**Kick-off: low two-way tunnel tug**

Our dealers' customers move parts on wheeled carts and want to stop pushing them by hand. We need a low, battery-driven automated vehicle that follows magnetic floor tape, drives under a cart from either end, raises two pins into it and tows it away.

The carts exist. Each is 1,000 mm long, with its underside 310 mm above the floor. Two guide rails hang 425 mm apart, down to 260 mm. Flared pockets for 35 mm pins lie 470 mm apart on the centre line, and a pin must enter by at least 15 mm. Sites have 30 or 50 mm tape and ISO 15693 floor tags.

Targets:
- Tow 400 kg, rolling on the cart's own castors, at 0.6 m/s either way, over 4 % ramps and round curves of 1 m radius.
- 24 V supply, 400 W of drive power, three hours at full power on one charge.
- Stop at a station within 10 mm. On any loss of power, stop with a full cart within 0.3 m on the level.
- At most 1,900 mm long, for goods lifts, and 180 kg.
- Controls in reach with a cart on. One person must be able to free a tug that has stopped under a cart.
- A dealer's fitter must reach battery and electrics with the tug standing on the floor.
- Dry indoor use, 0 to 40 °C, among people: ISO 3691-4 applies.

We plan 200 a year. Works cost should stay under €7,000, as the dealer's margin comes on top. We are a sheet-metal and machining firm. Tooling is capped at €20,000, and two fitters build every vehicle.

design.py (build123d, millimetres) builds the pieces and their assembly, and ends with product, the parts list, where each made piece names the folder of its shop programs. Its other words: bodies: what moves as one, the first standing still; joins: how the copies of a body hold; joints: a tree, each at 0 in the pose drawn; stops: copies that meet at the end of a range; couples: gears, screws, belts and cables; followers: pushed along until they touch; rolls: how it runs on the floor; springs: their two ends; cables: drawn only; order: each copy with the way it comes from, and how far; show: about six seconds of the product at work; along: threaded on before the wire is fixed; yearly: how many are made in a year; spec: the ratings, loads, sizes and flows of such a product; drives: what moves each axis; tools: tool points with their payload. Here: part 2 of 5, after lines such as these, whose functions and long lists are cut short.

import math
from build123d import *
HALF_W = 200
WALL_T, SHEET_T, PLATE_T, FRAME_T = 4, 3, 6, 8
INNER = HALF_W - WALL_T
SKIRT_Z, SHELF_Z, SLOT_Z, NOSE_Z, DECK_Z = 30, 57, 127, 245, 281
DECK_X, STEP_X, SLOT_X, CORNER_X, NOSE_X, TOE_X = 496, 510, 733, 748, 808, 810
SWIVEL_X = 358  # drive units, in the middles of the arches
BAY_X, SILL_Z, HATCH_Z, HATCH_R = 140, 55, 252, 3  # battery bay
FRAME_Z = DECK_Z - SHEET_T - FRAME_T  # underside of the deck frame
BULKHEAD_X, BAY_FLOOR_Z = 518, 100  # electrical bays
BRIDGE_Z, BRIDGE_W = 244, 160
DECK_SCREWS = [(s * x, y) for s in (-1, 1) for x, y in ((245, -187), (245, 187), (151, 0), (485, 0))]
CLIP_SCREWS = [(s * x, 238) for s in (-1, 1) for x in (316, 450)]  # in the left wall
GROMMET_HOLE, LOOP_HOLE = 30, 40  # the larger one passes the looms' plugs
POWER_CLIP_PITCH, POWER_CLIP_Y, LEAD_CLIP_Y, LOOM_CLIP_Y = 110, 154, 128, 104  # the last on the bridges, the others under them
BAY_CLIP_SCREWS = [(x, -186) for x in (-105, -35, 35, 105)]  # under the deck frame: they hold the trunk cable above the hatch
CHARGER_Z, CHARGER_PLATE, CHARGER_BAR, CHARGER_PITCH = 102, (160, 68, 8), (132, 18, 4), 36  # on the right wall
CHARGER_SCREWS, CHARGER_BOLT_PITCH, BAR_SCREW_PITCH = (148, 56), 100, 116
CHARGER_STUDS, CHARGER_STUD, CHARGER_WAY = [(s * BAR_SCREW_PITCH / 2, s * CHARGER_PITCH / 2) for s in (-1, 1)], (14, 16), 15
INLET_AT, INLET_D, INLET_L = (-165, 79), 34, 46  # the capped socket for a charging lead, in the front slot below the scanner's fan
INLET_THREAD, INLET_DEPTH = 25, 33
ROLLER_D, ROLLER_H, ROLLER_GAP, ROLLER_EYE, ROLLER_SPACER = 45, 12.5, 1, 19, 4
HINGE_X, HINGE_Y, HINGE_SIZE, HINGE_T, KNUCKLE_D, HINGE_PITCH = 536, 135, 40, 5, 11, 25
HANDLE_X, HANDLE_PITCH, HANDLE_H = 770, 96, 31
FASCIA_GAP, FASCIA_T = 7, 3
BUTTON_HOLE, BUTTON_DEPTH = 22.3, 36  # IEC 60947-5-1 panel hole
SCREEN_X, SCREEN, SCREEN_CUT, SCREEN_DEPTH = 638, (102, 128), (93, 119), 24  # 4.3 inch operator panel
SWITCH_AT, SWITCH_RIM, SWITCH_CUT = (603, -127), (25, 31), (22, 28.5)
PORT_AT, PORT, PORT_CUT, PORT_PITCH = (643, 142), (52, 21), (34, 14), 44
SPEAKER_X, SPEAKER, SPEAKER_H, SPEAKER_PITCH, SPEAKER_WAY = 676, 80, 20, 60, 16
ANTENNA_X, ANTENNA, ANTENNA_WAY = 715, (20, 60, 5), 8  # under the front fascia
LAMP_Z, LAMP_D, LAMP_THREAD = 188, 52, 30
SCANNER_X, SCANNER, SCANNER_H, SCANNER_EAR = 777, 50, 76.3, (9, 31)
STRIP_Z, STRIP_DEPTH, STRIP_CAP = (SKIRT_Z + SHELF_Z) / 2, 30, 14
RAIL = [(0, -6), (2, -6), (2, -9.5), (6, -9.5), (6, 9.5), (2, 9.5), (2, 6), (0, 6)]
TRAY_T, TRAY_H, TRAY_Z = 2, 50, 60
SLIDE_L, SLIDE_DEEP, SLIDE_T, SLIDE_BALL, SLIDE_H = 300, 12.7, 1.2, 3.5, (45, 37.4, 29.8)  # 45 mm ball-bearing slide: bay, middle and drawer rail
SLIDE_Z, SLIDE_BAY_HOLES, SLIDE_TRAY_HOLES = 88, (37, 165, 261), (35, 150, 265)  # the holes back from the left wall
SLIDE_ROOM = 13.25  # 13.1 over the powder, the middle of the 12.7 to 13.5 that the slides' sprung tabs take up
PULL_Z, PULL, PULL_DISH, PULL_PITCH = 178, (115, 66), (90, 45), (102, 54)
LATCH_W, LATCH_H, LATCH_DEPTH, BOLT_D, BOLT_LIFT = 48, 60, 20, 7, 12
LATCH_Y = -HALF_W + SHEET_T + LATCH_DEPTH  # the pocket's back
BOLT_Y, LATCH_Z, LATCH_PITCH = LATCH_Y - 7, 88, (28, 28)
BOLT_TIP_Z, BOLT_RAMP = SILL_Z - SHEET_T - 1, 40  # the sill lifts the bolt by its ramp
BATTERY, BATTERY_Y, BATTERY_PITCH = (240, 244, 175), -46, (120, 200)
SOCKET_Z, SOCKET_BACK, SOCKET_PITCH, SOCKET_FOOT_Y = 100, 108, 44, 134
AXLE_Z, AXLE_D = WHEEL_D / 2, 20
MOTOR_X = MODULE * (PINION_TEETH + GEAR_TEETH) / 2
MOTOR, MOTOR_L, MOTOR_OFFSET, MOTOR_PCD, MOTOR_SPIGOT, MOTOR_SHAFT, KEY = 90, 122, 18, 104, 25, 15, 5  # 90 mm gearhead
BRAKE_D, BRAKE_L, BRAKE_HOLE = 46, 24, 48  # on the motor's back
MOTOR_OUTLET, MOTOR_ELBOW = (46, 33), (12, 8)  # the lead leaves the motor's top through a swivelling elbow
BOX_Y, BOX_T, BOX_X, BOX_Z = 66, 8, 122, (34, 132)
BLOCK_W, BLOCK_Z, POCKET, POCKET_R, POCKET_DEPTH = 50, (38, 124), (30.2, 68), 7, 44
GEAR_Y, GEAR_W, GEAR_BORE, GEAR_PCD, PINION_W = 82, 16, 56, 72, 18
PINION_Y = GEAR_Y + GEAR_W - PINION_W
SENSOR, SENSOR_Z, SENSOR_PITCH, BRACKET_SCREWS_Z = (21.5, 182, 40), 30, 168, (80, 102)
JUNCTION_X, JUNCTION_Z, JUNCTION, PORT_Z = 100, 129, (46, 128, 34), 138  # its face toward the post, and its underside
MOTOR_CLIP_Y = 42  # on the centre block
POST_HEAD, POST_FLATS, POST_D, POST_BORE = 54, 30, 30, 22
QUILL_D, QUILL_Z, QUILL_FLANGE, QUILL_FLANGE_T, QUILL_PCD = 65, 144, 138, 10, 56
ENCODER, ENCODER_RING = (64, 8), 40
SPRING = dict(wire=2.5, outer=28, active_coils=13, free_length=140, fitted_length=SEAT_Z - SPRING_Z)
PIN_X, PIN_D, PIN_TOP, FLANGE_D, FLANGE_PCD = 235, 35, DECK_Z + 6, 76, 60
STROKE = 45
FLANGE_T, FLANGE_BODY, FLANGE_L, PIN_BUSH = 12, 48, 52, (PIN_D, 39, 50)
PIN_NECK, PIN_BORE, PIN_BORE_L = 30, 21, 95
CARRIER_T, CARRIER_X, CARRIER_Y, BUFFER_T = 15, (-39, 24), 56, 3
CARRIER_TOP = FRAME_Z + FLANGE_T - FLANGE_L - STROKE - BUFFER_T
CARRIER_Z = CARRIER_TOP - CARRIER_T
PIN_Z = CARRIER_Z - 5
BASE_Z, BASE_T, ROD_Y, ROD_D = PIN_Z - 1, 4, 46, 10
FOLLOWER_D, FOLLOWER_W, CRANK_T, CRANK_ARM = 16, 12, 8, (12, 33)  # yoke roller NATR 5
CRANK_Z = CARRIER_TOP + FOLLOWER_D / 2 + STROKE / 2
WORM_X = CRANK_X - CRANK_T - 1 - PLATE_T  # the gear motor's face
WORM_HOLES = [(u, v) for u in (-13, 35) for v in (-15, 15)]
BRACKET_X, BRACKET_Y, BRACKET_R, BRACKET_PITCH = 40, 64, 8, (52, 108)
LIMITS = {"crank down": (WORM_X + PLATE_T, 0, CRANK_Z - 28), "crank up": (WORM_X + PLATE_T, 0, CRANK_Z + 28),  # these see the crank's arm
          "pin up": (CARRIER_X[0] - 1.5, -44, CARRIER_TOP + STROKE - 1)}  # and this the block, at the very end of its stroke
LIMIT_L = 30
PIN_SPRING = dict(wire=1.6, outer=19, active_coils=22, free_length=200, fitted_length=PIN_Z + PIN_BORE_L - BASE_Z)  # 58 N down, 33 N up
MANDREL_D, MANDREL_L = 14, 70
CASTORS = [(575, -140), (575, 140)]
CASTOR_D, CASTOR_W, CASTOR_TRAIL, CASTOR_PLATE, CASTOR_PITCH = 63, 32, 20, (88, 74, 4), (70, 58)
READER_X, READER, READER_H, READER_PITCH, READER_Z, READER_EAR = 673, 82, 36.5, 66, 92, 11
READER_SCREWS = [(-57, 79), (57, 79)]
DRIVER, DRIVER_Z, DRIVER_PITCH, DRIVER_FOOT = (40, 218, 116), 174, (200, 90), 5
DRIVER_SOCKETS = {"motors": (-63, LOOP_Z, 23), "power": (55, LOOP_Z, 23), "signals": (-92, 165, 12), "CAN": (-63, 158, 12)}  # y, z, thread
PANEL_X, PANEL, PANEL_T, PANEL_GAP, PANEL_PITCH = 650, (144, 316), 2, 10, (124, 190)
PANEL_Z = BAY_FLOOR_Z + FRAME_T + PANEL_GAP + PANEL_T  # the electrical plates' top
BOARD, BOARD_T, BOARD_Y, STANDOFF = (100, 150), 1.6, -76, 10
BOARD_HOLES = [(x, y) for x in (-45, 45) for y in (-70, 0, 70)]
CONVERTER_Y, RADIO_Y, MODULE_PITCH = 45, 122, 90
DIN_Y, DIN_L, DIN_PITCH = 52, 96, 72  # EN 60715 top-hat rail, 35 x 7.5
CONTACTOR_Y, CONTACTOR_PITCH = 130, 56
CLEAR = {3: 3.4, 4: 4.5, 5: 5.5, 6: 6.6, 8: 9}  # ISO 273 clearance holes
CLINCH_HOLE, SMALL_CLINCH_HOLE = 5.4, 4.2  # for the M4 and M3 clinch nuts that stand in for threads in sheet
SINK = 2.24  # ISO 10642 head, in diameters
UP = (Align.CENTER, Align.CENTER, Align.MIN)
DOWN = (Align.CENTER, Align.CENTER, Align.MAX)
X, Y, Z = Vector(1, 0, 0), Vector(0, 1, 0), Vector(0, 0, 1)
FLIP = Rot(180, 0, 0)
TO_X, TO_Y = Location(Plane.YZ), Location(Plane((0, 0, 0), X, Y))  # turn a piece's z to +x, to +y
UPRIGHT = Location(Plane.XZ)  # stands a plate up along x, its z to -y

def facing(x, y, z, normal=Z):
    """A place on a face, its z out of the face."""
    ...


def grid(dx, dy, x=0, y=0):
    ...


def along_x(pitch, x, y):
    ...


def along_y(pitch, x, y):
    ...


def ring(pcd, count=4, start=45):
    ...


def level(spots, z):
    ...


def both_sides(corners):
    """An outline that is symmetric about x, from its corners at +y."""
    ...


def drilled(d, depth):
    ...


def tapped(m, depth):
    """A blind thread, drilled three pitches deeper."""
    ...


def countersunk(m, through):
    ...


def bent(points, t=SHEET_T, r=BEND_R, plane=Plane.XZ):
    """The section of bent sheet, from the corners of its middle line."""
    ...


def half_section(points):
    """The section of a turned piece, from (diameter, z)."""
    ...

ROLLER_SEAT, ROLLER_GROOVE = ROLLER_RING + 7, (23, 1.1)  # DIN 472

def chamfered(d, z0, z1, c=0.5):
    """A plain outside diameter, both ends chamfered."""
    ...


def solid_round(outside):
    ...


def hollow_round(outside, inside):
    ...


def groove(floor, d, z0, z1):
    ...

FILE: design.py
def coil(wire, outer, fitted_length, **_):
    with BuildPart() as spring:
        Cylinder(outer / 2, fitted_length, align=UP)
        Hole(outer / 2 - wire)
    return spring.part


def make_suspension_spring():
    return coil(**SPRING)


# ---- Tow pin module
PIN_FIT, PIN_GROOVE = PIN_D - 0.04, (PIN_NECK - 3, 6.2)
PIN = [(PIN_NECK - 2.04, PIN_Z), (PIN_NECK - 0.04, PIN_Z + 1), (PIN_NECK - 0.04, CARRIER_TOP), (PIN_FIT - 1, CARRIER_TOP), (PIN_FIT, CARRIER_TOP + 0.5),
       (PIN_FIT, PIN_TOP - 1.5), (PIN_FIT - 3, PIN_TOP)]
PIN_GROOVE_Z = CARRIER_Z + (CARRIER_T - PIN_GROOVE[1]) / 2
PIN_CLIP_GROOVE = (28.6, 1.6)  # DIN 471; the circlip under the block takes the spring's push and the blow at the top
PIN_THREAD = 10  # takes a puller


def make_tow_pin():
    with BuildPart() as pin:
        revolve(solid_round(PIN), Axis.Z)
        revolve(groove(PIN_GROOVE[0], PIN_NECK, PIN_GROOVE_Z, PIN_GROOVE_Z + PIN_GROOVE[1]), Axis.Z, mode=Mode.SUBTRACT)
        revolve(groove(PIN_CLIP_GROOVE[0], PIN_NECK, CARRIER_Z - PIN_CLIP_GROOVE[1], CARRIER_Z), Axis.Z, mode=Mode.SUBTRACT)
        with Locations(facing(0, 0, PIN_Z, -Z)):  # the spring's room
            drilled(PIN_BORE, PIN_BORE_L)
        with Locations((0, 0, PIN_TOP)):
            tapped(6, PIN_THREAD)
    return pin.part


FLANGE_END = FLANGE_T - FLANGE_L
FLANGE = [(FLANGE_BODY - 2, FLANGE_END), (FLANGE_BODY, FLANGE_END + 1), (FLANGE_BODY, 0), *chamfered(FLANGE_D, 0, FLANGE_T)]
FLANGE_BORE = [(PIN_BUSH[1] + 1, FLANGE_END), (PIN_BUSH[1], FLANGE_END + 0.5), (PIN_BUSH[1], FLANGE_END + PIN_BUSH[2]),
               (PIN_D + 0.6, FLANGE_END + PIN_BUSH[2]), (PIN_D + 0.6, FLANGE_T)]
FLANGE_SINK = (10, 5.2)


def make_pin_flange():
    with BuildPart() as flange:
        revolve(hollow_round(FLANGE, FLANGE_BORE), Axis.Z)
        with Locations(*level(ring(FLANGE_PCD), FLANGE_T)):
            drilled(CLEAR[5], FLANGE_T)
            drilled(*FLANGE_SINK)
    return flange.part


def make_pin_bracket():
    top, web = FRAME_Z - PLATE_T / 2, WORM_X + PLATE_T
    with BuildPart() as bracket:
        extrude(bent([(BRACKET_X, top), (web - PLATE_T / 2, top), (web - PLATE_T / 2, PIN_Z - 10)], PLATE_T, BRACKET_R), BRACKET_Y, both=True)
        with Locations((0, 0, FRAME_Z)):
            drilled(FLANGE_BODY + 0.4, PLATE_T)
            with Locations(*ring(FLANGE_PCD)):
                drilled(5, PLATE_T)
            with Locations(*grid(*BRACKET_PITCH)):
                drilled(6, PLATE_T)
            with Locations((0, -ROD_Y), (0, ROD_Y)):
                countersunk(6, PLATE_T)
        with Locations(facing(web, 0, CRANK_Z, X)):
            drilled(14, PLATE_T)
        with Locations(*[facing(web, y, CRANK_Z + z, X) for y, z in WORM_HOLES]):
            countersunk(4, PLATE_T)
        with Locations(*[facing(web, y, z, X) for _, y, z in LIMITS.values()]):
            drilled(8, PLATE_T)  # M8 x 1
    return bracket.part


CARRIER_R = 8


def make_pin_block():
    with BuildPart() as block:
        with BuildSketch():
            with Locations((sum(CARRIER_X) / 2, 0)):
                RectangleRounded(CARRIER_X[1] - CARRIER_X[0], 2 * CARRIER_Y, CARRIER_R)
        extrude(amount=-CARRIER_T)
        drilled(PIN_NECK, CARRIER_T)
        with Locations((0, -ROD_Y), (0, ROD_Y)):
            drilled(ROD_D + 0.5, CARRIER_T)
        with Locations(facing(CARRIER_X[1], 0, -CARRIER_T / 2, X)):
            drilled(6, CARRIER_X[1])
    return block.part


ROD, ROD_THREAD = chamfered(ROD_D, BASE_Z, FRAME_Z - PLATE_T), 14


def make_guide_rod():
    with BuildPart() as rod:
        revolve(solid_round(ROD), Axis.Z)
        with Locations(facing(0, 0, ROD[0][1], -Z), facing(0, 0, ROD[-1][1], Z)):
            tapped(6, ROD_THREAD)
    return rod.part


def make_spring_base():
    with BuildPart() as base:
        with BuildSketch():
            RectangleRounded(PIN_NECK + 6, 2 * CARRIER_Y, CARRIER_R)
            with Locations((0, -ROD_Y), (0, 0), (0, ROD_Y)):
                Circle(CLEAR[6] / 2, mode=Mode.SUBTRACT)
        extrude(amount=-BASE_T)
    return base.part


MANDREL = [(MANDREL_D - 1, 0), (MANDREL_D, 0.5), (MANDREL_D, MANDREL_L - 5), (MANDREL_D - 4, MANDREL_L)]


def make_spring_mandrel():
    with BuildPart() as mandrel:
        revolve(solid_round(MANDREL), Axis.Z)
        with Locations(facing(0, 0, 0, -Z)):
            tapped(6, ROD_THREAD)
    return mandrel.part


def make_pin_spring():
    return coil(**PIN_SPRING)


def make_crank():
    hub = 12
    with BuildPart() as crank:
        with BuildSketch() as outline:
            Rectangle(2 * hub, 2 * hub)
            Rectangle(*CRANK_ARM, align=(Align.CENTER, Align.MAX))
            fillet(outline.vertices(), 2.5)
        extrude(amount=-CRANK_T)
        drilled(8, CRANK_T)
        with Locations((0, -STROKE / 2)):
            drilled(5, CRANK_T)
        with Locations(facing(-hub, 0, -CRANK_T / 2, -X)):  # set screw on the shaft's flat
            drilled(4, hub)
    return crank.part


# ---- Mounts of the electrics
def make_reader_bracket():
    half, flange = SHEET_T / 2, SLOT_X - SHEET_T
    wide = READER_SCREWS[1][0] + 8
    with BuildPart() as bracket:
        extrude(bent([(flange - half, READER_SCREWS[0][1] - 10), (flange - half, READER_Z + half), (READER_X - READER / 2, READER_Z + half)]), wide, both=True)
        with BuildSketch():  # narrow between the castors
            Polygon(*both_sides([(READER_X - READER / 2, READER / 2), (READER_X, READER / 2), (flange - 15, wide), (flange, wide)]), align=None)
        extrude(amount=BAY_FLOOR_Z, mode=Mode.INTERSECT)
        with Locations(*[facing(flange, y, z, X) for y, z in READER_SCREWS], *level(grid(READER_PITCH, READER_PITCH, READER_X), READER_Z + SHEET_T)):
            drilled(CLINCH_HOLE, SHEET_T)
    return bracket.part


MODULE_SCREWS = along_x(MODULE_PITCH, PANEL_X, CONVERTER_Y) + along_x(MODULE_PITCH, PANEL_X, RADIO_Y)
POWER_SCREWS = along_x(CONTACTOR_PITCH, PANEL_X, CONTACTOR_Y)
DIN_SCREWS = along_y(DIN_PITCH, PANEL_X, DIN_Y)
BOARD_SCREWS = [(PANEL_X + x, BOARD_Y + y) for x, y in BOARD_HOLES]


def electrical_plate(nuts):
    with BuildPart() as plate:
        with BuildSketch():
            with Locations((PANEL_X, 0)):
                RectangleRounded(*PANEL, 6)
            with Locations(*grid(*PANEL_PITCH, PANEL_X)):
                Circle(CLEAR[5] / 2, mode=Mode.SUBTRACT)
        extrude(amount=-PANEL_T)
        with Locations(*nuts):
            drilled(CLINCH_HOLE, PANEL_T)
        with Locations(*BOARD_SCREWS):
            drilled(SMALL_CLINCH_HOLE, PANEL_T)  # clinch standoffs
    return plate.part


def make_control_plate():
    return electrical_plate(MODULE_SCREWS)


def make_power_plate():
    return electrical_plate(POWER_SCREWS + DIN_SCREWS)


def make_controller_board():
    with BuildPart() as board:
        with BuildSketch():
            Rectangle(*BOARD)
            with Locations(*BOARD_HOLES):
                Circle(1.6, mode=Mode.SUBTRACT)
        extrude(amount=BOARD_T)
    return board.part


# ---- Standard parts
SOCKET_KEY = {3: 2.5, 4: 3, 5: 4, 6: 5, 8: 6}
BUTTON_KEY = {3: 2, 4: 2.5, 5: 3, 6: 4, 8: 5}


def hexagon(across_flats, z=0):
    with BuildSketch(Plane.XY.offset(z)) as outline:
        RegularPolygon(across_flats / 2, 6, major_radius=False)
    return outline.sketch


def shank(m, length):
    return [(0, -length), (0.8 * m, -length), (m, 0.1 * m - length)]


def make_cap_screw(m, length):  # ISO 4762
    head = {3: 5.5, 4: 7, 5: 8.5, 6: 10, 8: 13}[m]
    with BuildPart() as screw:
        revolve(half_section([*shank(m, length), (m, 0), (head, 0), (head, 0.9 * m), (head - 0.2 * m, m), (0, m)]), Axis.Z)
        extrude(hexagon(SOCKET_KEY[m], m), -0.55 * m, mode=Mode.SUBTRACT)
    return screw.part


def make_button_screw(m, length):  # ISO 7380
    head, high = {3: 5.7, 4: 7.6, 5: 9.5, 6: 10.5, 8: 14}[m], 0.55 * m
    with BuildPart() as screw:
        with BuildSketch(Plane.XZ):
            with BuildLine():
                Polyline((0.4 * m, high), (0, high), *[(d / 2, z) for d, z in shank(m, length)], (m / 2, 0), (head / 2, 0), (head / 2, 0.15 * high))
                RadiusArc((head / 2, 0.15 * high), (0.4 * m, high), -0.6 * head)
            make_face()
        revolve(axis=Axis.Z)
        extrude(hexagon(BUTTON_KEY[m], high), -0.35 * m, mode=Mode.SUBTRACT)
    return screw.part


def make_sunk_screw(m, length):  # ISO 10642
    with BuildPart() as screw:
        revolve(half_section([*shank(m, length), (m, (1 - SINK) * m / 2), (SINK * m, 0), (0, 0)]), Axis.Z)
        extrude(hexagon(BUTTON_KEY[m]), -0.4 * m, mode=Mode.SUBTRACT)
    return screw.part


def make_set_screw(m, length):  # ISO 4026
    with BuildPart() as screw:
        revolve(half_section([*shank(m, length), (m, 0), (0, 0)]), Axis.Z)
        extrude(hexagon(m / 2), -m / 2, mode=Mode.SUBTRACT)
    return screw.part


def make_nut(m, across_flats, high):
    with BuildPart() as nut:
        extrude(hexagon(across_flats), high)
        Hole(m / 2)
    return nut.part


def make_low_screw(m, length):
    with BuildPart() as screw:
        revolve(half_section([*shank(m, length), (m, 0), (2 * m, 0), (2 * m, 1.2), (2 * m - 0.6, 1.5), (0, 1.5)]), Axis.Z)
        extrude(hexagon(m / 2, 1.5), -m / 2, mode=Mode.SUBTRACT)
    return screw.part


def make_clinch_nut(m=4):
    hole, outside, high = {3: (SMALL_CLINCH_HOLE, 6.3, 1.5), 4: (CLINCH_HOLE, 7.9, 2)}[m]
    with BuildPart() as nut:
        revolve(hollow_round([(hole, -0.9), (hole, 0), (outside, 0), (outside, high)], [(m, -0.9), (m, high)]), Axis.Z)
    return nut.part


def make_grease_nipple():  # DIN 71412 A, M6
    with BuildPart() as nipple:
        revolve(half_section([*shank(6, 5.5), (6, 3), (4.9, 4.4), (4.9, 5.8), (6.5, 6.8), (6.5, 7.9), (3.2, 10.5), (0, 10.5)]), Axis.Z)
        with BuildSketch():
            RegularPolygon(3.5, 6, major_radius=False, rotation=30)
        extrude(amount=3)
        with Locations((0, 0, 10.5)):
            drilled(2, 1)
            with Locations((0, 0, -0.9)):
                Sphere(0.9)  # the ball that closes it
        with Locations((0, 0, 3)):
            drilled(2.5, 8.5)
    return nipple.part


def make_ring(bore, outside, high):
    """A washer, spacer, bush or inner ring."""
    with BuildPart() as part:
        Cylinder(outside / 2, high, align=UP)
        Hole(bore / 2)
    return part.part


def make_dowel(d, length):  # ISO 2338, ISO 8734
    with BuildPart() as dowel:
        revolve(solid_round(chamfered(d, 0, length, d / 10)), Axis.Z)
    return dowel.part


def make_outer_ring(inner, outside, wide):
    """A ball bearing's outer ring with its seals."""
    land = outside - 0.3 * (outside - inner)
    with BuildPart() as part:
        revolve(hollow_round(chamfered(outside, 0, wide, 0.3), [(land, 0), (land, 0.4), (inner + 0.1, 0.4), (inner + 0.1, wide - 0.4), (land, wide - 0.4), (land, wide)]), Axis.Z)
    return part.part


def make_circlip(floor, t, wide):  # DIN 471
    with BuildPart() as clip:
        with BuildSketch():
            with Locations((-0.6, 0)):
                Circle(floor / 2 + wide - 0.6)
            with Locations(*along_y(6, floor / 2 + 2, 0)):
                Circle(2.2)
                Circle(1, mode=Mode.SUBTRACT)
            Circle(floor / 2, mode=Mode.SUBTRACT)
            Rectangle(floor, 1.4, align=(Align.MIN, Align.CENTER), mode=Mode.SUBTRACT)
        extrude(amount=t)
    return clip.part


def make_bore_circlip():  # DIN 472, 22 x 1
    with BuildPart() as clip:
        with BuildSketch():
            Circle(ROLLER_GROOVE[0] / 2)
            with Locations((0, -0.5)):
                Circle(9.5, mode=Mode.SUBTRACT)
            with Locations(*along_x(9, 0, -8.1)):
                Circle(2)
                Circle(1, mode=Mode.SUBTRACT)
            Rectangle(5.1, 12, align=(Align.CENTER, Align.MAX), mode=Mode.SUBTRACT)
        extrude(amount=1)
    return clip.part


def make_magnet():
    """The encoder's ring. Its nylon hub lines the post's mouth, where the looms leave."""
    high, bore = ENCODER[1] - 1, POST_BORE - 2
    with BuildPart() as magnet:
        revolve(half_section([(bore, -12), (POST_BORE - 0.1, -12), (POST_BORE - 0.1, 0), (ENCODER_RING, 0), (ENCODER_RING, high), (bore, high)]), Axis.Z)
        fillet(magnet.edges().group_by(Axis.Z)[-1].sort_by(SortBy.RADIUS)[0], high - 1)
    return magnet.part


def make_key():  # DIN 6885 A
    with BuildPart() as key:
        with BuildSketch(Plane.YZ):
            SlotOverall(16, KEY, rotation=90)
        extrude(amount=KEY)
    return key.part


def make_grommet(t, hole=GROMMET_HOLE, wall=3):
    bore, rim = hole - 2 * wall, hole + 2 * wall
    with BuildPart() as grommet:
        revolve(half_section([(bore, -2), (rim, -2), (rim, 0), (hole, 0), (hole, t), (rim, t), (rim, t + 2), (bore, t + 2)]), Axis.Z)
    return grommet.part


CLIP_D, CLIP_T, CLIP_TAB = {"lead": 10, "sensor": 5, "motor": 7, "loom": 16, "power": 20}, 1.2, 8


def clip_middle(kind):
    """From its screw, and from the face that it stands on."""
    return CLIP_D[kind] / 2 + CLIP_TAB, CLIP_D[kind] / 2 + CLIP_T


def make_cable_clip(kind):
    with BuildPart() as clip:
        with BuildSketch(Plane.YZ):
            with Locations(clip_middle(kind)):
                Circle(CLIP_D[kind] / 2 + CLIP_T)
            with Locations((-5, 0)):
                Rectangle(clip_middle(kind)[0] + 5, 2 * CLIP_T, align=(Align.MIN, Align.MIN))
            with Locations(clip_middle(kind)):
                Circle(CLIP_D[kind] / 2, mode=Mode.SUBTRACT)
        extrude(amount=5, both=True)
        Hole(2.2, 2 * CLIP_T)
    return clip.part


SADDLE, SADDLE_H = 12.5, 6.6


def make_cable_saddle():
    """The cable runs along x."""
    with BuildPart() as saddle:
        Box(SADDLE, SADDLE, 3, align=UP)
        with Locations(facing(0, 0, SADDLE_H, X)):
            Cylinder(4.8, 2.5)
            Cylinder(3.55, 2.5, mode=Mode.SUBTRACT)
    return saddle.part


# ---- Bought units of the running gear
def make_gearmotor():
    """The mounting face is z = 0 and the shaft is z; +y is down."""
    with BuildPart() as motor:
        with Locations((0, -MOTOR_OFFSET)):
            Box(MOTOR, MOTOR, MOTOR_L, align=DOWN)
        fillet(motor.edges().filter_by(Axis.Z), 6)
        with BuildSketch(Plane.XY.offset(-MOTOR_L)):  # cooling ribs of the motor
            with Locations((0, -MOTOR_OFFSET)):
                with GridLocations(MOTOR, 10, 2, 7):
                    Rectangle(6, 5)
        extrude(amount=MOTOR_L / 2 - 4, mode=Mode.SUBTRACT)
        with Locations((0, -MOTOR_OFFSET, -MOTOR_L)):
            Cylinder(BRAKE_D / 2, BRAKE_L, align=DOWN)
        with Locations(facing(MOTOR_OUTLET[0] - MOTOR_X, -MOTOR_OFFSET - MOTOR / 2, -BOX_Y - MOTOR_OUTLET[1], -Y)):
            Cylinder(MOTOR_ELBOW[0] / 2, MOTOR_ELBOW[1], align=UP)
        Cylinder(MOTOR_SPIGOT / 2 - 0.02, 5, align=UP)
        with Locations((0, 0, 5)):
            drilled(18.1, 25)
        with Locations(*[(u, v - MOTOR_OFFSET) for u, v in ring(MOTOR_PCD)]):
            drilled(6, 15)
    return motor.part


SHAFT_SEAT, KEY_FLOOR = PINION_Y - BOX_Y, MOTOR_SHAFT / 2 - 3
SHAFT_END = SHAFT_SEAT + PINION_W


def make_gearmotor_shaft():
    with BuildPart() as shaft:
        revolve(solid_round([(18, -19.9), (18, SHAFT_SEAT), (MOTOR_SHAFT - 0.02, SHAFT_SEAT), *chamfered(MOTOR_SHAFT - 0.02, 0, SHAFT_END)[2:]]), Axis.Z)
        with Locations((KEY_FLOOR, 0, SHAFT_SEAT + PINION_W / 2)):
            add(make_key(), mode=Mode.SUBTRACT)
        with Locations((0, 0, SHAFT_END)):
            drilled(5, 13)
    return shaft.part


def make_tape_sensor():
    with BuildPart() as sensor:
        Box(*SENSOR, align=(Align.MIN, Align.CENTER, Align.MIN))
        chamfer(sensor.edges().filter_by(Axis.Y).group_by(Axis.X)[-1], 2)
        with Locations((SENSOR[0] / 2, 0, SENSOR[2])):
            Cylinder(5, 8, align=UP)  # cable outlet
        with Locations(*[facing(SENSOR[0], s * SENSOR_PITCH / 2, SENSOR[2] / 2, X) for s in (-1, 1)]):
            drilled(CLEAR[4], SENSOR[0])
    return sensor.part


ENCODER_OUTLET = (-(ENCODER[0] + ENCODER_RING + 2) / 4, 0, ENCODER[1])


def make_swivel_encoder():
    """It lies on the cap, round its ring, under the cap's screws."""
    with BuildPart() as encoder:
        Cylinder(ENCODER[0] / 2, ENCODER[1], align=UP)
        Hole(ENCODER_RING / 2 + 1)
        with Locations(*level(ring(QUILL_PCD), ENCODER[1])):
            drilled(CLEAR[4], ENCODER[1])
        with Locations(ENCODER_OUTLET):
            Cylinder(3.5, 3, align=UP)
    return encoder.part


def make_pin_motor():
    """Worm gear motor 58 x 40: the shaft is z, the motor lies toward +x."""
    with BuildPart() as motor:
        with Locations((11, 0)):
            Box(58, 40, 33, align=DOWN)
        fillet(motor.edges().filter_by(Axis.Z), 3)
        with Locations(facing(40, 0, -16.5, X)):
            Cylinder(15.75, 52, align=UP)
        Cylinder(6.5, 1, align=UP)
        with Locations((0, 0, 1)):
            drilled(8.1, 31)
        with Locations(*WORM_HOLES):
            drilled(4, 7)
    return motor.part


def make_pin_motor_shaft():
    with BuildPart() as shaft:
        revolve(solid_round(chamfered(7.98, -29.9, 15, 0.4)), Axis.Z)
        with Locations((-7, 0, 15)):
            Box(8, 8, 12, align=DOWN, mode=Mode.SUBTRACT)
    return shaft.part


def make_follower_ring():
    """The yoke roller's inner ring with its two side washers."""
    with BuildPart() as inner:
        revolve(hollow_round([(12, 0), (12, 0.45), (8, 0.45), (8, FOLLOWER_W - 0.45), (12, FOLLOWER_W - 0.45), (12, FOLLOWER_W)], [(5, 0), (5, FOLLOWER_W)]), Axis.Z)
    return inner.part


def make_limit_switch():
    with BuildPart() as switch:
        Cylinder(4, LIMIT_L, align=DOWN)
    return switch.part


CASTOR_AXLE = CASTOR_D / 2 - BAY_FLOOR_Z
CASTOR_CROWN = -CASTOR_PLATE[2] - 10


def make_castor_top():
    with BuildPart() as top:
        with BuildSketch():
            RectangleRounded(*CASTOR_PLATE[:2], 7)
            with Locations(*grid(*CASTOR_PITCH)):
                Circle(CLEAR[8] / 2, mode=Mode.SUBTRACT)
        extrude(amount=-CASTOR_PLATE[2])
        revolve(solid_round([(18, CASTOR_CROWN - 7), (18, CASTOR_CROWN - 4.1), (12, CASTOR_CROWN - 4.1), (12, CASTOR_CROWN + 5.1),
                             (52, CASTOR_CROWN + 5.1), (52, -CASTOR_PLATE[2])]), Axis.Z)  # upper race and king pin
    return top.part

def make_castor_fork():
    legs = CASTOR_W / 2 + 1
    with BuildPart() as fork:
        with BuildSketch(Plane.XZ):
            Polygon((26, CASTOR_CROWN), (-26, CASTOR_CROWN), (-CASTOR_TRAIL - 11, CASTOR_AXLE - 10), (-CASTOR_TRAIL + 9, CASTOR_AXLE - 10), (26, CASTOR_CROWN - 10), align=None)
        extrude(amount=legs + 4, both=True)
        with Locations((0, 0, CASTOR_CROWN - 4)):
            Box(2 * CASTOR_D, 2 * legs, CASTOR_D, align=DOWN, mode=Mode.SUBTRACT)
        with Locations((0, 0, CASTOR_CROWN)):
            Cylinder(26, 5, align=UP)  # lower race
            Hole(6.05, 5)
        with Locations(facing(-CASTOR_TRAIL, 0, CASTOR_AXLE, Y)):
            Cylinder(5, 2 * legs + 9)
    return fork.part


def make_castor_wheel():
    with BuildPart() as wheel:
        Cylinder(CASTOR_D / 2, CASTOR_W)
        fillet(wheel.edges().filter_by(GeomType.CIRCLE), 4)
        Cylinder(11, CASTOR_W + 1.8)
        Hole(5.05)
    return wheel.part


# ---- Bought fittings
def hinge_leaf(side, knuckles):
    """The pin lies along y, over the leaves' backs."""
    third = HINGE_SIZE / 3
    with BuildPart() as leaf:
        with Locations((side * (HINGE_SIZE + KNUCKLE_D + 0.4) / 4, 0)):
            Box((HINGE_SIZE - KNUCKLE_D - 0.4) / 2, HINGE_SIZE, HINGE_T, align=UP)
        fillet(leaf.edges().filter_by(Axis.Z).group_by(Axis.X)[-1 if side > 0 else 0], 3)
        for k in knuckles:
            with Locations((side * KNUCKLE_D / 3, k * third)):
                Box(2 * KNUCKLE_D / 3, third - 0.2, HINGE_T, align=UP)
            with Locations(facing(0, k * third, KNUCKLE_D / 2, Y)):
                Cylinder(KNUCKLE_D / 2, third - 0.2)
        with Locations(*level(along_y(HINGE_PITCH, side * HINGE_PITCH / 2, 0), HINGE_T)):
            countersunk(4, HINGE_T)
    return leaf.part


def make_hinge_fixed_leaf():
    with BuildPart() as leaf:
        add(hinge_leaf(-1, (-1, 1)))
        with Locations(facing(0, 0, KNUCKLE_D / 2, Y)):
            Cylinder(2.5, HINGE_SIZE - 1)
    return leaf.part


def make_hinge_moving_leaf():
    with BuildPart() as leaf:
        add(hinge_leaf(1, (0,)))
        with Locations(facing(0, 0, KNUCKLE_D / 2, Y)):
            Hole(2.52)
    return leaf.part


def make_bow_handle():
    foot = HANDLE_PITCH / 2
    with BuildPart() as handle:
        extrude(bent([(10 - foot, 2), (19 - foot, HANDLE_H - 3.5), (foot - 19, HANDLE_H - 3.5), (foot - 10, 2)], 7, 5, Plane.YZ), 6, both=True)
        fillet(handle.edges().filter_by(lambda e: abs(e.center().X) > 5.9 and e.center().Z > 5), 2.5)
        with BuildSketch():
            with Locations((0, 2 - foot), (0, foot - 2)):
                SlotOverall(26, 18, rotation=90)
        extrude(amount=5)
        with Locations((0, -foot, 5), (0, foot, 5)):
            countersunk(4, 5)
    return handle.part


DISH_T, DISH_DEPTH, BAIL_D = 1.5, 11, 6
BAIL_AXIS = (PULL_DISH[1] / 2 - DISH_T - BAIL_D / 2, DISH_T - DISH_DEPTH + BAIL_D / 2)


def make_pull_dish():
    with BuildPart() as dish:
        with BuildSketch():
            RectangleRounded(*PULL, 6)
            with Locations(*grid(*PULL_PITCH)):
                Circle(CLEAR[4] / 2, mode=Mode.SUBTRACT)
        extrude(amount=DISH_T)
        with BuildSketch():
            RectangleRounded(*PULL_DISH, 4)
        extrude(amount=-DISH_DEPTH)
        with BuildSketch(Plane.XY.offset(DISH_T)):
            RectangleRounded(PULL_DISH[0] - 2 * DISH_T, PULL_DISH[1] - 2 * DISH_T, 2.5)
        extrude(amount=-DISH_DEPTH, mode=Mode.SUBTRACT)
        with Locations((0, BAIL_AXIS[0] - 1, DISH_T - DISH_DEPTH)):  # the block that holds the bail
            Box(60, BAIL_D + 2, DISH_DEPTH, align=UP)
        with Locations(facing(0, *BAIL_AXIS, X)):
            Cylinder(2.05, 60, mode=Mode.SUBTRACT)
    return dish.part


def make_pull_bail():
    with BuildPart() as bail:
        with BuildLine() as path:
            FilletPolyline((-37, 0), (-37, -33), (37, -33), (37, 0), radius=7)
        with BuildSketch(Plane((-37, 0, 0), z_dir=Y)):
            Circle(BAIL_D / 2)
        sweep(path=path.line)
        with Locations((-37, 0), (37, 0)):
            Cylinder(BAIL_D / 2 - 0.1, 13.8, rotation=(0, 90, 0))
        Cylinder(2, 74, rotation=(0, 90, 0))
    return bail.part


BOLT_AXIS, KNOB_Z = LATCH_Y - BOLT_Y, 2


def make_bolt_case():
    """It lies on z = 0, the bolt along y."""
    with BuildPart() as case:
        with BuildSketch():
            RectangleRounded(38, 40, 3)
            with Locations(*grid(*LATCH_PITCH)):
                Circle(CLEAR[3] / 2, mode=Mode.SUBTRACT)
        extrude(amount=2)
        Box(12, 40, BOLT_AXIS + 5, align=UP)
        fillet(case.edges().filter_by(Axis.Y).group_by(Axis.Z)[-1], 5)
        with Locations(facing(0, 0, BOLT_AXIS, Y)):
            Hole(BOLT_D / 2 + 0.05)
        with BuildSketch(Plane.XY.offset(BOLT_AXIS)):
            with Locations((0, KNOB_Z + BOLT_LIFT / 2)):
                SlotCenterToCenter(BOLT_LIFT, 4.04, rotation=90)
        extrude(amount=6, mode=Mode.SUBTRACT)
    return case.part


def make_bolt():
    with BuildPart() as bolt:
        with Locations(facing(0, 12, BOLT_AXIS, Y)):
            Cylinder(BOLT_D / 2, LATCH_Z + 12 - BOLT_TIP_Z, align=DOWN)
        split(bisect_by=Plane((0, BOLT_TIP_Z - LATCH_Z, BOLT_AXIS + BOLT_D / 2 - 0.5), z_dir=Y.rotate(Axis.X, BOLT_RAMP)))
        with Locations((0, KNOB_Z, BOLT_AXIS)):
            Cylinder(2, 7, align=UP)
            with Locations((0, 0, 6)):
                Cylinder(6, 6.5, align=UP)
        fillet(bolt.edges().group_by(Axis.Z)[-1], 2)
    return bolt.part


SLIDE_RACES = [(a + b) / 4 - SLIDE_T / 2 for a, b in zip(SLIDE_H, SLIDE_H[1:])]  # the outer and the inner rows of balls, from the middle
BALLS_L, BALLS_END = 129, -157  # the outer rows
CATCH_X, CATCH_Y, CATCH_W = -12, 8.5, 5  # the middle rail's tab, which the drawer rail's catch meets


def slide_rail(height, web, lip, turned, back, front):
    """The slide opens along x, and its back lies on z = 0."""
    low, deep = min(web, lip), abs(lip - web)
    with BuildPart() as rail:
        with BuildSketch(Plane.YZ.offset(back)):
            with Locations((0, low + deep / 2)):
                Rectangle(height, deep)
                Rectangle(height - 2 * SLIDE_T, deep - 2 * SLIDE_T, mode=Mode.SUBTRACT)
                with Locations((0, math.copysign(SLIDE_T, lip - web))):
                    Rectangle(height - 2 * SLIDE_T - 2 * turned, deep, mode=Mode.SUBTRACT)
        extrude(amount=front - back)
        fillet(rail.edges().filter_by(Axis.X).group_by(Axis.Z)[0 if web < lip else -1], SLIDE_T)
    return rail.part


def ball_rows(race, x):
    return [facing(x, s * race, 7.6, X) for s in (-1, 1)]


def make_bay_rail():
    with BuildPart() as rail:
        add(slide_rail(SLIDE_H[0], 0, SLIDE_DEEP - 1.8, 1.5, -SLIDE_L, 0))
        with Locations(*ball_rows(SLIDE_RACES[0], -SLIDE_L / 2)):
            Cylinder(SLIDE_BALL / 2 + 0.05, SLIDE_L + 1, mode=Mode.SUBTRACT)
        with Locations(*level(along_y(SLIDE_H[0] - 3.8, BALLS_END + SLIDE_L / 2, 0), SLIDE_T)):  # the tabs that stop the balls
            Box(3, 3, 8, align=(Align.MIN, Align.CENTER, Align.MIN))
        with Locations((SLIDE_T / 2 - SLIDE_L, 0, 0)):  # the stop at the back
            Box(SLIDE_T, SLIDE_H[0] / 3, SLIDE_DEEP - 3, align=UP)
        with Locations(*[(-back, 0, SLIDE_T) for back in SLIDE_BAY_HOLES]):
            drilled(CLEAR[4], SLIDE_T)
    return rail.part


def make_middle_rail():
    with BuildPart() as rail:
        add(slide_rail(SLIDE_H[1], 3.4, SLIDE_DEEP - 1.4, 1.5, 3 - SLIDE_L, -1))
        with Locations(*[(-back, 0, 3.4 + SLIDE_T) for back in SLIDE_BAY_HOLES]):  # the bay's screws go through
            drilled(10, SLIDE_T)
        outer = BALLS_END - BALLS_L / 2
        with Locations(*ball_rows(SLIDE_RACES[0], outer), *ball_rows(SLIDE_RACES[1], -SLIDE_L - outer)):
            Cylinder(SLIDE_BALL / 2, BALLS_L)
        with Locations((CATCH_X, CATCH_Y, 3.4)):
            Box(SLIDE_T, CATCH_W, 4.2, align=(Align.MIN, Align.CENTER, Align.MIN))
    return rail.part


def make_drawer_rail():
    with BuildPart() as rail:
        add(slide_rail(SLIDE_H[2], SLIDE_DEEP, 5.2, 0, 3 - SLIDE_L, 0))
        with Locations(*ball_rows(SLIDE_RACES[1], -SLIDE_L / 2)):
            Cylinder(SLIDE_BALL / 2 + 0.05, SLIDE_L + 1, mode=Mode.SUBTRACT)
        with Locations(*[(-back, 0, SLIDE_ROOM) for back in SLIDE_TRAY_HOLES]):  # its sprung tabs
            Box(20, 12, SLIDE_ROOM - SLIDE_DEEP, align=DOWN)
            drilled(CLEAR[4], SLIDE_ROOM - SLIDE_DEEP + SLIDE_T)
    return rail.part


def make_slide_catch():
    """A leaf on the drawer rail: it rides over the tab as the drawer is put in, and is lifted by hand to take it off."""
    tip, web = CATCH_X - SLIDE_L / 2, SLIDE_DEEP - SLIDE_T
    with BuildPart() as catch:
        with BuildSketch(Plane.XZ.offset(-CATCH_Y)):
            Polygon((tip, 6.4), (tip, 7.9), (tip - 25, web), (tip - 35, web), (tip - 35, web - 1.5), (tip - 25, web - 1.5), align=None)
        extrude(amount=CATCH_W / 2, both=True)
    return catch.part


def strip_outline(grow=0):
    high, deep = (SHELF_Z - SKIRT_Z) / 2 + grow, STRIP_DEPTH + 2 * grow
    with BuildSketch(Plane.XZ) as outline:
        Polygon(*both_sides([(0, high), (deep - 8, high), (deep, high - 6)]), align=None)
        fillet(outline.vertices().filter_by(lambda v: v.X > 0), 4)
    return outline.sketch


def make_contact_strip():
    with BuildPart() as strip:
        extrude(strip_outline(), HALF_W - STRIP_CAP, both=True)
        with BuildSketch(Plane.XZ):
            Polygon(*RAIL, align=None)
            with Locations((18, 0)):  # the switching chamber
                RectangleRounded(16, 17, 5)
        extrude(amount=HALF_W, both=True, mode=Mode.SUBTRACT)
    return strip.part


def make_strip_cap():
    with BuildPart() as cap:
        extrude(strip_outline(1), STRIP_CAP / 2, both=True)
        fillet(cap.edges().filter_by(lambda e: abs(e.center().Y) > 1 and e.center().X > 1), 2)
    return cap.part


# ---- Bought electrics
def make_scanner():
    with BuildPart() as scanner:
        with BuildSketch():
            RectangleRounded(SCANNER, SCANNER, 10)
        extrude(amount=42)
        with BuildSketch():
            with Locations((SCANNER_EAR[0], 0)):
                SlotCenterToCenter(2 * SCANNER_EAR[1], 10, rotation=90)
        extrude(amount=3)
        with Locations(*level(both_sides([SCANNER_EAR]), 3)):
            drilled(CLEAR[3], 3)
        with Locations(*[facing(SCANNER / 2, 6 * k - 9, 15, X) for k in range(4)]):  # status lights
            drilled(2, 0.5)
        with Locations((SCANNER / 2, 0, 7)):  # service socket
            Box(6, 8, 3, mode=Mode.SUBTRACT)
    return scanner.part


def make_scanner_window():
    with BuildPart() as window:
        revolve(solid_round([(SCANNER - 2, 42), (SCANNER - 6, SCANNER_H - 8), (SCANNER - 6, SCANNER_H - 2), (SCANNER - 10, SCANNER_H)]), Axis.Z)
    return window.part


def make_lamp_body():
    with BuildPart() as lamp:
        revolve(solid_round([(LAMP_THREAD, -18), (LAMP_THREAD, 0), (LAMP_D, 0), (LAMP_D, 3), (LAMP_D - 4, 5)]), Axis.Z)
        with Locations((0, 0, 5)):
            drilled(LAMP_D - 7.9, 3)
    return lamp.part


def make_lamp_lens():
    with BuildPart() as lens:
        with BuildSketch(Plane.XZ):
            with BuildLine():
                Polyline((0, 14), (0, 2), (LAMP_D / 2 - 4, 2), (LAMP_D / 2 - 4, 5), (LAMP_D / 2 - 5, 8))
                TangentArc((0, 14), (LAMP_D / 2 - 5, 8), tangent=(1, 0))
            make_face()
        revolve(axis=Axis.Z)
        with Locations((0, 0, 5.5)):  # the ribs round its rim
            with PolarLocations(LAMP_D / 2 - 4, 36):
                Box(5, 1.2, 6, align=UP, mode=Mode.SUBTRACT)
    return lens.part


def make_button_body():
    with BuildPart() as body:
        revolve(solid_round([(20, -BUTTON_DEPTH), (20, -16), (22, -16), (22, 0), (30, 0), (30, 9), (28, 10.5)]), Axis.Z)
        with Locations((0, 0, 10.5)):
            drilled(24.2, 9)
    return body.part


def make_button_cap():
    with BuildPart() as cap:
        with Locations((0, 0, 4.5)):
            Cylinder(12.08, 7.5, align=UP)
        fillet(cap.edges().group_by(Axis.Z)[-1], 1.2)
    return cap.part


STOP_PUSH, STOP_H, STOP_LOCK = 4, 27, (16, 8)


def make_stop_body():
    with BuildPart() as body:
        revolve(solid_round([(21, -BUTTON_DEPTH), (21, -16), (22, -16), (22, 0), (30, 0), (30, 10), (28, 11)]), Axis.Z)
        with Locations((0, 0, 11)):
            drilled(18.1, 22)
    return body.part


def make_stop_head():
    with BuildPart() as head:
        revolve(solid_round([(18, -6), (18, 11 + STOP_PUSH), (40, 11 + STOP_PUSH), (40, STOP_H)]), Axis.Z)
        fillet(head.edges().group_by(Axis.Z)[-1], 5)
        with Locations((0, 0, STOP_H)):
            drilled(*STOP_LOCK)
    return head.part


def make_stop_lock():
    with BuildPart() as lock:
        Cylinder(STOP_LOCK[0] / 2, STOP_LOCK[1], align=DOWN)
        chamfer(lock.edges().sort_by(Axis.Z)[-1], 1)
        Box(8, 2, STOP_LOCK[1] - 1, align=DOWN, mode=Mode.SUBTRACT)  # keyway
    return lock.part


GLASS, GLASS_X, BEZEL_H = (62, 102), -3, FASCIA_GAP + FASCIA_T


def make_touchscreen():
    with BuildPart() as case:
        with BuildSketch():
            RectangleRounded(*SCREEN, 1.5)
        extrude(amount=BEZEL_H)
        Box(SCREEN_CUT[0] - 1, SCREEN_CUT[1] - 1, SCREEN_DEPTH, align=DOWN)
        with Locations((GLASS_X, 0, BEZEL_H)):
            Box(*GLASS, 1, align=DOWN, mode=Mode.SUBTRACT)
        add(make_touchscreen_glass(), mode=Mode.SUBTRACT)
        with Locations(*[facing(0, s * (SCREEN_CUT[1] / 2 - 9), -SCREEN_DEPTH, -Z) for s in (-1, 1)]):
            drilled(4, 10)
    return case.part


def make_touchscreen_glass():
    with BuildPart() as glass:
        with Locations((GLASS_X, 0, BEZEL_H - 2)):
            Box(GLASS[0] + 4, GLASS[1] + 4, 1, align=UP)
    return glass.part


def make_screen_clamp():
    with BuildPart() as clamp:
        extrude(bent([(-7, -1), (13, -1), (13, SCREEN_DEPTH - SHEET_T)], 2, 1, Plane.YZ), 20, both=True)
        drilled(CLEAR[4], 2)
    return clamp.part


def make_main_switch():
    with BuildPart() as switch:
        Box(*SWITCH_RIM, 2.2, align=UP)
        Box(SWITCH_CUT[0] - 0.6, SWITCH_CUT[1] - 0.6, 20, align=DOWN)
        with BuildSketch(Plane.YZ):  # the rocker, and the two catches
            Polygon((-11, 2), (11, 2), (11, 9), (0, 5.5), (-11, 4.5), align=None)
            for s in (-1, 1):
                Polygon(*[(s * (SWITCH_CUT[1] / 2 + u), v) for u, v in ((-0.4, -SHEET_T), (0.5, -SHEET_T), (-0.4, -12))[::-s]], align=None)
        extrude(amount=8.5, both=True)
    return switch.part


def make_service_port():
    with BuildPart() as port:
        with BuildSketch():
            RectangleRounded(*PORT, 2)
            with Locations(*along_x(PORT_PITCH, 0, 0)):
                Circle(CLEAR[3] / 2, mode=Mode.SUBTRACT)
        extrude(amount=1.5)
        Box(PORT_CUT[0] - 1, PORT_CUT[1] - 1, 18, align=DOWN)
        with Locations((-10, 0, 1.5)):  # USB
            Box(14, 7, 4, align=UP)
            Box(12.5, 5, 4, align=UP, mode=Mode.SUBTRACT)
        add(make_service_socket(), mode=Mode.SUBTRACT)
    return port.part


def make_service_socket():
    with BuildPart() as socket:
        with BuildSketch() as shell:  # D-sub 9
            with Locations((7, 0)):
                Trapezoid(17, 8, 80)
            fillet(shell.vertices(), 2)
        extrude(amount=7.5)
        with Locations((7, 0)):
            Box(17, 11, 3, align=DOWN)
    return socket.part


def make_antenna():
    with BuildPart() as antenna:
        Box(*ANTENNA, align=UP)
        Cylinder(3, 10, align=DOWN)
    return antenna.part


def make_speaker():
    with BuildPart() as speaker:
        with BuildSketch():
            RectangleRounded(SPEAKER, SPEAKER, 4)
        extrude(amount=SPEAKER_H)
        chamfer(speaker.edges().group_by(Axis.Z)[-1], 3)
        with BuildSketch(Plane.XY.offset(SPEAKER_H)):  # grille
            with Locations(*[at for at in GridLocations(7, 7, 9, 9).local_locations if at.position.length < 32]):
                Circle(2)
        extrude(amount=-3, mode=Mode.SUBTRACT)
        with Locations(*[facing(x, y, 0, -Z) for x, y in grid(SPEAKER_PITCH, SPEAKER_PITCH)]):
            drilled(4, 10)
        Cylinder(6, 10, align=DOWN)  # its plug
    return speaker.part


def make_tag_reader():
    with BuildPart() as unit:
        with BuildSketch():
            RectangleRounded(READER, READER, 6)
        extrude(amount=-READER_H)
        with Locations(*level(grid(READER_PITCH + 4, READER_PITCH + 4), -READER_EAR)):
            Box(16, 16, READER_H, align=DOWN, mode=Mode.SUBTRACT)
        with Locations(*grid(READER_PITCH, READER_PITCH)):
            drilled(CLEAR[4], READER_EAR)
        with Locations(facing(-READER / 2, 0, -12, -X)):
            Cylinder(7, 12, align=UP)  # cable outlet
    return unit.part


def make_charging_bar():
    """It stands 1 mm out of its plate, and its ends are ramps for the station's brushes."""
    with BuildPart() as bar:
        Box(*CHARGER_BAR, align=DOWN)
        chamfer(bar.edges().filter_by(Axis.Y).group_by(Axis.Z)[-1], 1)
        with Locations(*along_x(BAR_SCREW_PITCH, 0, 0)):
            countersunk(4, CHARGER_BAR[2])
    return bar.part


def make_charging_plate():
    with BuildPart() as plate:
        with BuildSketch():
            RectangleRounded(*CHARGER_PLATE[:2], 2)
        extrude(amount=CHARGER_PLATE[2])
        with Locations(*level(along_y(CHARGER_PITCH, 0, 0), CHARGER_PLATE[2] + 1)):
            Box(*CHARGER_BAR, align=DOWN, mode=Mode.SUBTRACT)
        with Locations(*level(grid(BAR_SCREW_PITCH, CHARGER_PITCH), CHARGER_PLATE[2])):
            drilled(4, CHARGER_PLATE[2] - 0.3)
        with Locations(*level(grid(*CHARGER_SCREWS), CHARGER_PLATE[2])):
            countersunk(4, CHARGER_PLATE[2])
        with Locations(*level(along_x(CHARGER_BOLT_PITCH, 0, 0), CHARGER_PLATE[2])):
            drilled(CLEAR[5], CHARGER_PLATE[2])
            drilled(10, 5)
        with Locations(*[(-x, y) for x, y in CHARGER_STUDS]):  # the bars' insulated terminals
            Cylinder(CHARGER_STUD[0] / 2, CHARGER_STUD[1], align=DOWN)
    return plate.part


INLET_FLANGE, INLET_NECK = 8, 26


def make_inlet():
    """Its terminals lie in the top of its hood."""
    with BuildPart() as inlet:
        revolve(solid_round([(INLET_THREAD - 3, -INLET_DEPTH), (INLET_THREAD - 3, -12), (INLET_THREAD, -12), (INLET_THREAD, 0),
                             *chamfered(INLET_D - 2, 0, INLET_FLANGE), (INLET_NECK, INLET_FLANGE), (INLET_NECK, INLET_L - 8)]), Axis.Z)
        with Locations(*level(along_x(11, 0, 0), INLET_L - 8)):
            drilled(5, 20)
    return inlet.part


def make_inlet_cap():
    with BuildPart() as cap:
        revolve(solid_round(chamfered(INLET_D, INLET_FLANGE, INLET_L, 1)[:2] + [(INLET_D, INLET_L)]), Axis.Z)
        fillet(cap.edges().group_by(Axis.Z)[-1], 10)
        with Locations(facing(0, 0, INLET_FLANGE, -Z)):
            drilled(INLET_NECK, INLET_L - INLET_FLANGE - 6)
    return cap.part


# Round sockets stand SOCKET_L out of their units; the plugs are coded, and screw on.
SOCKET_L, PLUG_L = 8, {12: 24, 15: 34, 23: 34}
DRIVER_PLUGS = {name: (facing(DRIVER[0], y, z - DRIVER_Z, X), m) for name, (y, z, m) in DRIVER_SOCKETS.items()}
MOTOR_PORTS = {name: facing(JUNCTION_X, s * MOTOR_OUTLET[1], PORT_Z, -X) for name, s in (("outer", -1), ("inner", 1))}
SENSOR_PORTS = {"outer": facing(JUNCTION_X + JUNCTION[0] - 8, 0, JUNCTION_Z, -Z), "inner": facing(JUNCTION_X, -55, PORT_Z, -X)}
JUNCTION_SOCKETS = [(port, m) for ports, m in ((MOTOR_PORTS, 15), (SENSOR_PORTS, 12)) for port in ports.values()]
GLANDS = {name: facing(JUNCTION_X, s * 8.5, PORT_Z, -X) for name, s in (("motors", -1), ("signals", 1))}
GLAND_L = 14


def make_plug(m):
    with BuildPart() as plug:
        revolve(half_section([(m, 0), (m + 3, 0), (m + 3, SOCKET_L + 3), (m + 1, SOCKET_L + 4), (m + 1, PLUG_L[m] - 7), (0.65 * m, PLUG_L[m]),
                              (0, PLUG_L[m]), (0, SOCKET_L), (m, SOCKET_L)]), Axis.Z)
    return plug.part


def make_junction_box():
    pitch = 2 * BOX_Y + BOX_T
    with BuildPart() as box:
        with Locations((JUNCTION_X, 0, JUNCTION_Z)):
            Box(*JUNCTION, align=(Align.MIN, Align.CENTER, Align.MIN))
        chamfer(box.edges().filter_by(Axis.Z).group_by(Axis.X)[-1], 18)
        chamfer(box.edges().group_by(Axis.Z)[-1], 2)
        with Locations(*level(along_y(pitch, JUNCTION_X + 3, 0), BOX_Z[1])):
            Box(18, pitch - JUNCTION[1], 3, align=UP)
        with Locations(*level(along_y(pitch, JUNCTION_X, 0), BOX_Z[1] + 3)):
            drilled(CLEAR[4], 3)
        for port, m in JUNCTION_SOCKETS:
            with Locations(port):
                Cylinder(m / 2, SOCKET_L, align=UP)
        with Locations(*GLANDS.values()):
            Cylinder(7.5, GLAND_L, align=UP)
    return box.part


def make_driver():
    with BuildPart() as driver:
        Box(*DRIVER, align=(Align.MIN, Align.CENTER, Align.CENTER))
        with Locations((DRIVER[0], 0, 0)):  # ribs
            with GridLocations(1, 12, 1, 7):
                Box(12, 6, DRIVER[2], mode=Mode.SUBTRACT)
        for place, m in DRIVER_PLUGS.values():
            with Locations(place):
                Cylinder(m / 2, SOCKET_L, align=UP)
        with Locations(*[(DRIVER_FOOT, y, z) for y, z in grid(DRIVER_PITCH[0] + 4, DRIVER_PITCH[1] + 10)]):  # room for screw and key over its feet
            Box(DRIVER[0], 20, 30, align=(Align.MIN, Align.CENTER, Align.CENTER), mode=Mode.SUBTRACT)
        with Locations(*[facing(DRIVER_FOOT, y, z, X) for y, z in grid(*DRIVER_PITCH)]):
            drilled(CLEAR[4], DRIVER_FOOT)
    return driver.part


STUD_PITCH, STUD_L = 24, 5


def make_flanged_box(size, pitch):
    """An enclosure along x with a screw foot at each end and two terminals on top."""
    with BuildPart() as box:
        Box(*size, align=UP)
        chamfer(box.edges().group_by(Axis.Z)[-1], 2)
        Box(pitch + 10, min(size[1], 30), 3, align=UP)
        with Locations(*level(along_x(STUD_PITCH, 0, 0), size[2])):
            Box(16, 16, STUD_L, align=UP)
        with Locations(*level(along_x(pitch, 0, 0), 3)):
            drilled(CLEAR[4], 3)
    return box.part


def make_din_rail():
    with BuildPart() as rail:
        with BuildSketch(Plane.XZ):
            Rectangle(27, 7.5, align=(Align.CENTER, Align.MIN))
            with Locations((0, 7)):
                Rectangle(35, 1)
            with Locations((0, 1)):
                Rectangle(25, 7, align=(Align.CENTER, Align.MIN), mode=Mode.SUBTRACT)
        extrude(amount=DIN_L / 2, both=True)
        with Locations(*level(along_y(DIN_PITCH, 0, 0), 1)):
            drilled(CLEAR[4], 1)
    return rail.part


def make_din_module(size):
    """A housing whose foot clips round the lips of the rail."""
    with BuildPart() as module:
        with Locations((0, 0, 4)):
            Box(*size, align=UP)
        chamfer(module.edges().filter_by(Axis.Y).group_by(Axis.Z)[-1], 6)
        with Locations((0, 0, 7)):
            Box(35, size[1], 1, mode=Mode.SUBTRACT)
            Box(33.6, size[1], 3, align=DOWN, mode=Mode.SUBTRACT)
    return module.part


PLUG, BATTERY_BACK = (32, 20, 16), BATTERY_Y + BATTERY[1] / 2
POLE_D, POLE_L, POLE_ROOT, POLE_PITCH = 6, 14, 8, 20
SIGNAL_D, SIGNAL_L, SIGNAL_PINS = 2, 10, grid(5, 7)  # the gauge's CAN, and its supply; they close after the poles
SOCKET_FLOOR = BATTERY_BACK + PLUG[1] + 1  # the tray stops on the bracket before the plug bottoms


def make_battery():
    with BuildPart() as battery:
        Box(*BATTERY, align=UP)
        fillet(battery.edges().filter_by(Axis.Z), 6)
        with Locations((0, BATTERY[1] / 2, SOCKET_Z - TRAY_Z - TRAY_T)):
            Box(*PLUG, align=(Align.CENTER, Align.MIN, Align.CENTER))
        chamfer(battery.edges().group_by(Axis.Y)[-1], 2)
        with Locations(*[facing(x, y, SOCKET_Z - TRAY_Z - TRAY_T, Y) for x, y in along_x(POLE_PITCH, 0, BATTERY[1] / 2 + PLUG[1])]):
            drilled(POLE_D + 0.02, POLE_L + 1)
        with Locations(*[facing(x, BATTERY[1] / 2 + PLUG[1], SOCKET_Z - TRAY_Z - TRAY_T + z, Y) for x, z in SIGNAL_PINS]):
            drilled(SIGNAL_D + 0.02, SIGNAL_L + 1)
        with Locations(*[facing(x, y, 0, -Z) for x, y in grid(*BATTERY_PITCH)]):
            drilled(5, 10)
        with Locations((0, 0, BATTERY[2])):  # a handle, sunk in its top
            Box(120, 80, 45, align=DOWN, mode=Mode.SUBTRACT)
        with Locations(facing(0, 0, BATTERY[2] - 8, X)):
            Cylinder(7.5, 120)
    return battery.part


def make_battery_socket():
    deep = SOCKET_BACK - BATTERY_BACK - 2
    with BuildPart() as socket:
        Box(SOCKET_PITCH + 14, deep, 30, align=(Align.CENTER, Align.MAX, Align.CENTER))
        with Locations((0, SOCKET_FLOOR - SOCKET_BACK, 0)):
            Box(PLUG[0] + 1, PLUG[1], PLUG[2] + 1, align=(Align.CENTER, Align.MAX, Align.CENTER), mode=Mode.SUBTRACT)
        with Locations(*[facing(x, 0, 0, Y) for x, _ in along_x(SOCKET_PITCH, 0, 0)]):
            drilled(4, 10)
        with Locations(*[facing(x, y, 0, -Y) for x, y in along_x(POLE_PITCH, 0, SOCKET_FLOOR - SOCKET_BACK)]):
            drilled(POLE_D, POLE_ROOT)
        with Locations(*[facing(x, SOCKET_FLOOR - SOCKET_BACK, z, -Y) for x, z in SIGNAL_PINS]):
            drilled(SIGNAL_D, POLE_ROOT)
    return socket.part


def make_socket_contact(d, length):
    with BuildPart() as contact:
        Cylinder(d / 2, POLE_ROOT + length, align=UP)
        fillet(contact.edges().sort_by(Axis.Z)[-1], d / 3)
    return contact.part


# ---- Where the copies stand: the front end's first, then the rear's
ENDS = {"front": Rot(0, 0, 180), "rear": Location()}
FRONT, REAR = ENDS.values()
UNITS = [end * Pos(SWIVEL_X, 0, 0) for end in ENDS.values()]
HALVES = [unit * Rot(0, 0, turn) for unit in UNITS for turn in (0, 180)]  # a motor and its wheel
WHEELS = [half * Pos(0, 0, AXLE_Z) * TO_Y for half in HALVES]
MOTORS = [half * Pos(MOTOR_X, BOX_Y, AXLE_Z) * TO_Y for half in HALVES]
MODULES = [end * Pos(PIN_X, 0, 0) for end in ENDS.values()]
SWIVELS = [end * Pos(x, y, BAY_FLOOR_Z) * Rot(0, 0, turn) for end, turn in ((FRONT, 0), (REAR, 180)) for x, y in CASTORS]  # all trail rearward
HOME = [Location()]
LID_BACK, FASCIA_Z = NOSE_Z - SHEET_T, NOSE_Z + FASCIA_GAP
ROLLER_Z = DECK_Z + ROLLER_SPACER  # the bearings' underside
PULL_AT, BOLT_AT = Pos(0, -HALF_W, PULL_Z) * UPRIGHT, Pos(0, LATCH_Y, LATCH_Z) * UPRIGHT
SLIDES = [Location(Plane((s * BAY_X, -INNER, SLIDE_Z), -Y, -s * X)) for s in (-1, 1)]
CHARGER_AT = Pos(0, HALF_W, CHARGER_Z) * FRONT * UPRIGHT
CLIPS = [Location(Plane((x, -INNER, z), X, Y)) for x, z in CLIP_SCREWS]
INLET = FRONT * facing(SLOT_X, *INLET_AT, X)
CASES = [wheel * Pos(0, 0, BOX_Y + BOX_T) for wheel in WHEELS]


def on(frames, *places):
    return [frame * place for frame in frames for place in places]


def at_ends(*places):
    return on(ENDS.values(), *places)


def on_lids(spots, z):
    return [ENDS[end] * Pos(x, y, z) for end in ENDS for x, y in spots(end)]


def up(z):
    return Pos(0, 0, z)


def below(spots, z):
    return [place * FLIP for place in level(spots, z)]


TURNED = Rot(0, 0, 180)
LOOM_CLIPS = on(UNITS, Pos(0, -LOOM_CLIP_Y, BRIDGE_Z + FRAME_T) * TURNED)
ENCODER_CLIPS = on(UNITS, Pos(0, LOOM_CLIP_Y, BRIDGE_Z + FRAME_T))
LEAD_CLIPS = on(HALVES, Pos(0, LEAD_CLIP_Y, BRIDGE_Z) * TURNED * FLIP)
POWER_CLIPS = [Pos(x, POWER_CLIP_Y, BRIDGE_Z) * TURNED * FLIP for unit in UNITS for x, _ in along_x(POWER_CLIP_PITCH, unit.position.X, 0)]
BAY_CLIPS = on(level(BAY_CLIP_SCREWS, FRAME_Z), TURNED * FLIP)
SENSOR_CLIPS, MOTOR_CLIP = level([(-JUNCTION_X, -BOX_Y - BOX_T / 2), (0, -BOX_Y - BOX_T / 2)], BOX_Z[1]), Pos(0, MOTOR_CLIP_Y, BLOCK_Z[1])
ACROSS = Rot(0, 0, 90) * FLIP
LOOM_SADDLE, ANTENNA_SADDLE, SPEAKER_SADDLE = (569, 5), (612, 0), (590, 0)  # under the lids
SWITCH_SADDLES = along_y(13, SWITCH_AT[0] - 18, SWITCH_AT[1])
STRIP_SADDLE = (770, -85)  # under the shelf
DRIVER_AT = Pos(BULKHEAD_X + SHEET_T, 0, DRIVER_Z)
BOARD_Z = PANEL_Z - PANEL_T + STANDOFF
SCREEN_CLAMPS = [FRONT * Pos(SCREEN_X, 0, NOSE_Z - SCREEN_DEPTH) * Rot(0, 0, turn) * Pos(0, SCREEN_CUT[1] / 2 - 9, 0) for turn in (0, 180)]

AT = {
    # body
    "Left wall": [Pos(0, -INNER, 0) * UPRIGHT],
    "Right wall": [Pos(0, HALF_W, 0) * UPRIGHT],
    "Battery floor": [up(SILL_Z)],
    "Battery bulkhead": [Pos(x, 0, 0) * TO_X for x in (-BAY_X - SHEET_T, BAY_X)],
    "End bulkhead": at_ends(Pos(BULKHEAD_X, 0, 0) * TO_X),
    "Drive bridge": level(along_x(2 * SWIVEL_X, 0, 0), BRIDGE_Z),
    "Castor plate": at_ends(up(BAY_FLOOR_Z)),
    "Deck frame": [up(FRAME_Z)],
    "Inlet wall": [FRONT],
    "Slot wall": [REAR],
    "Bumper shelf": at_ends(*HOME),
    "Nose band": at_ends(*HOME),
    "Nose top": at_ends(*HOME),
    "Lid ledge": at_ends(up(LID_BACK)),
    "Deck": [up(DECK_Z)],
    "Deck screw": level(DECK_SCREWS, DECK_Z),
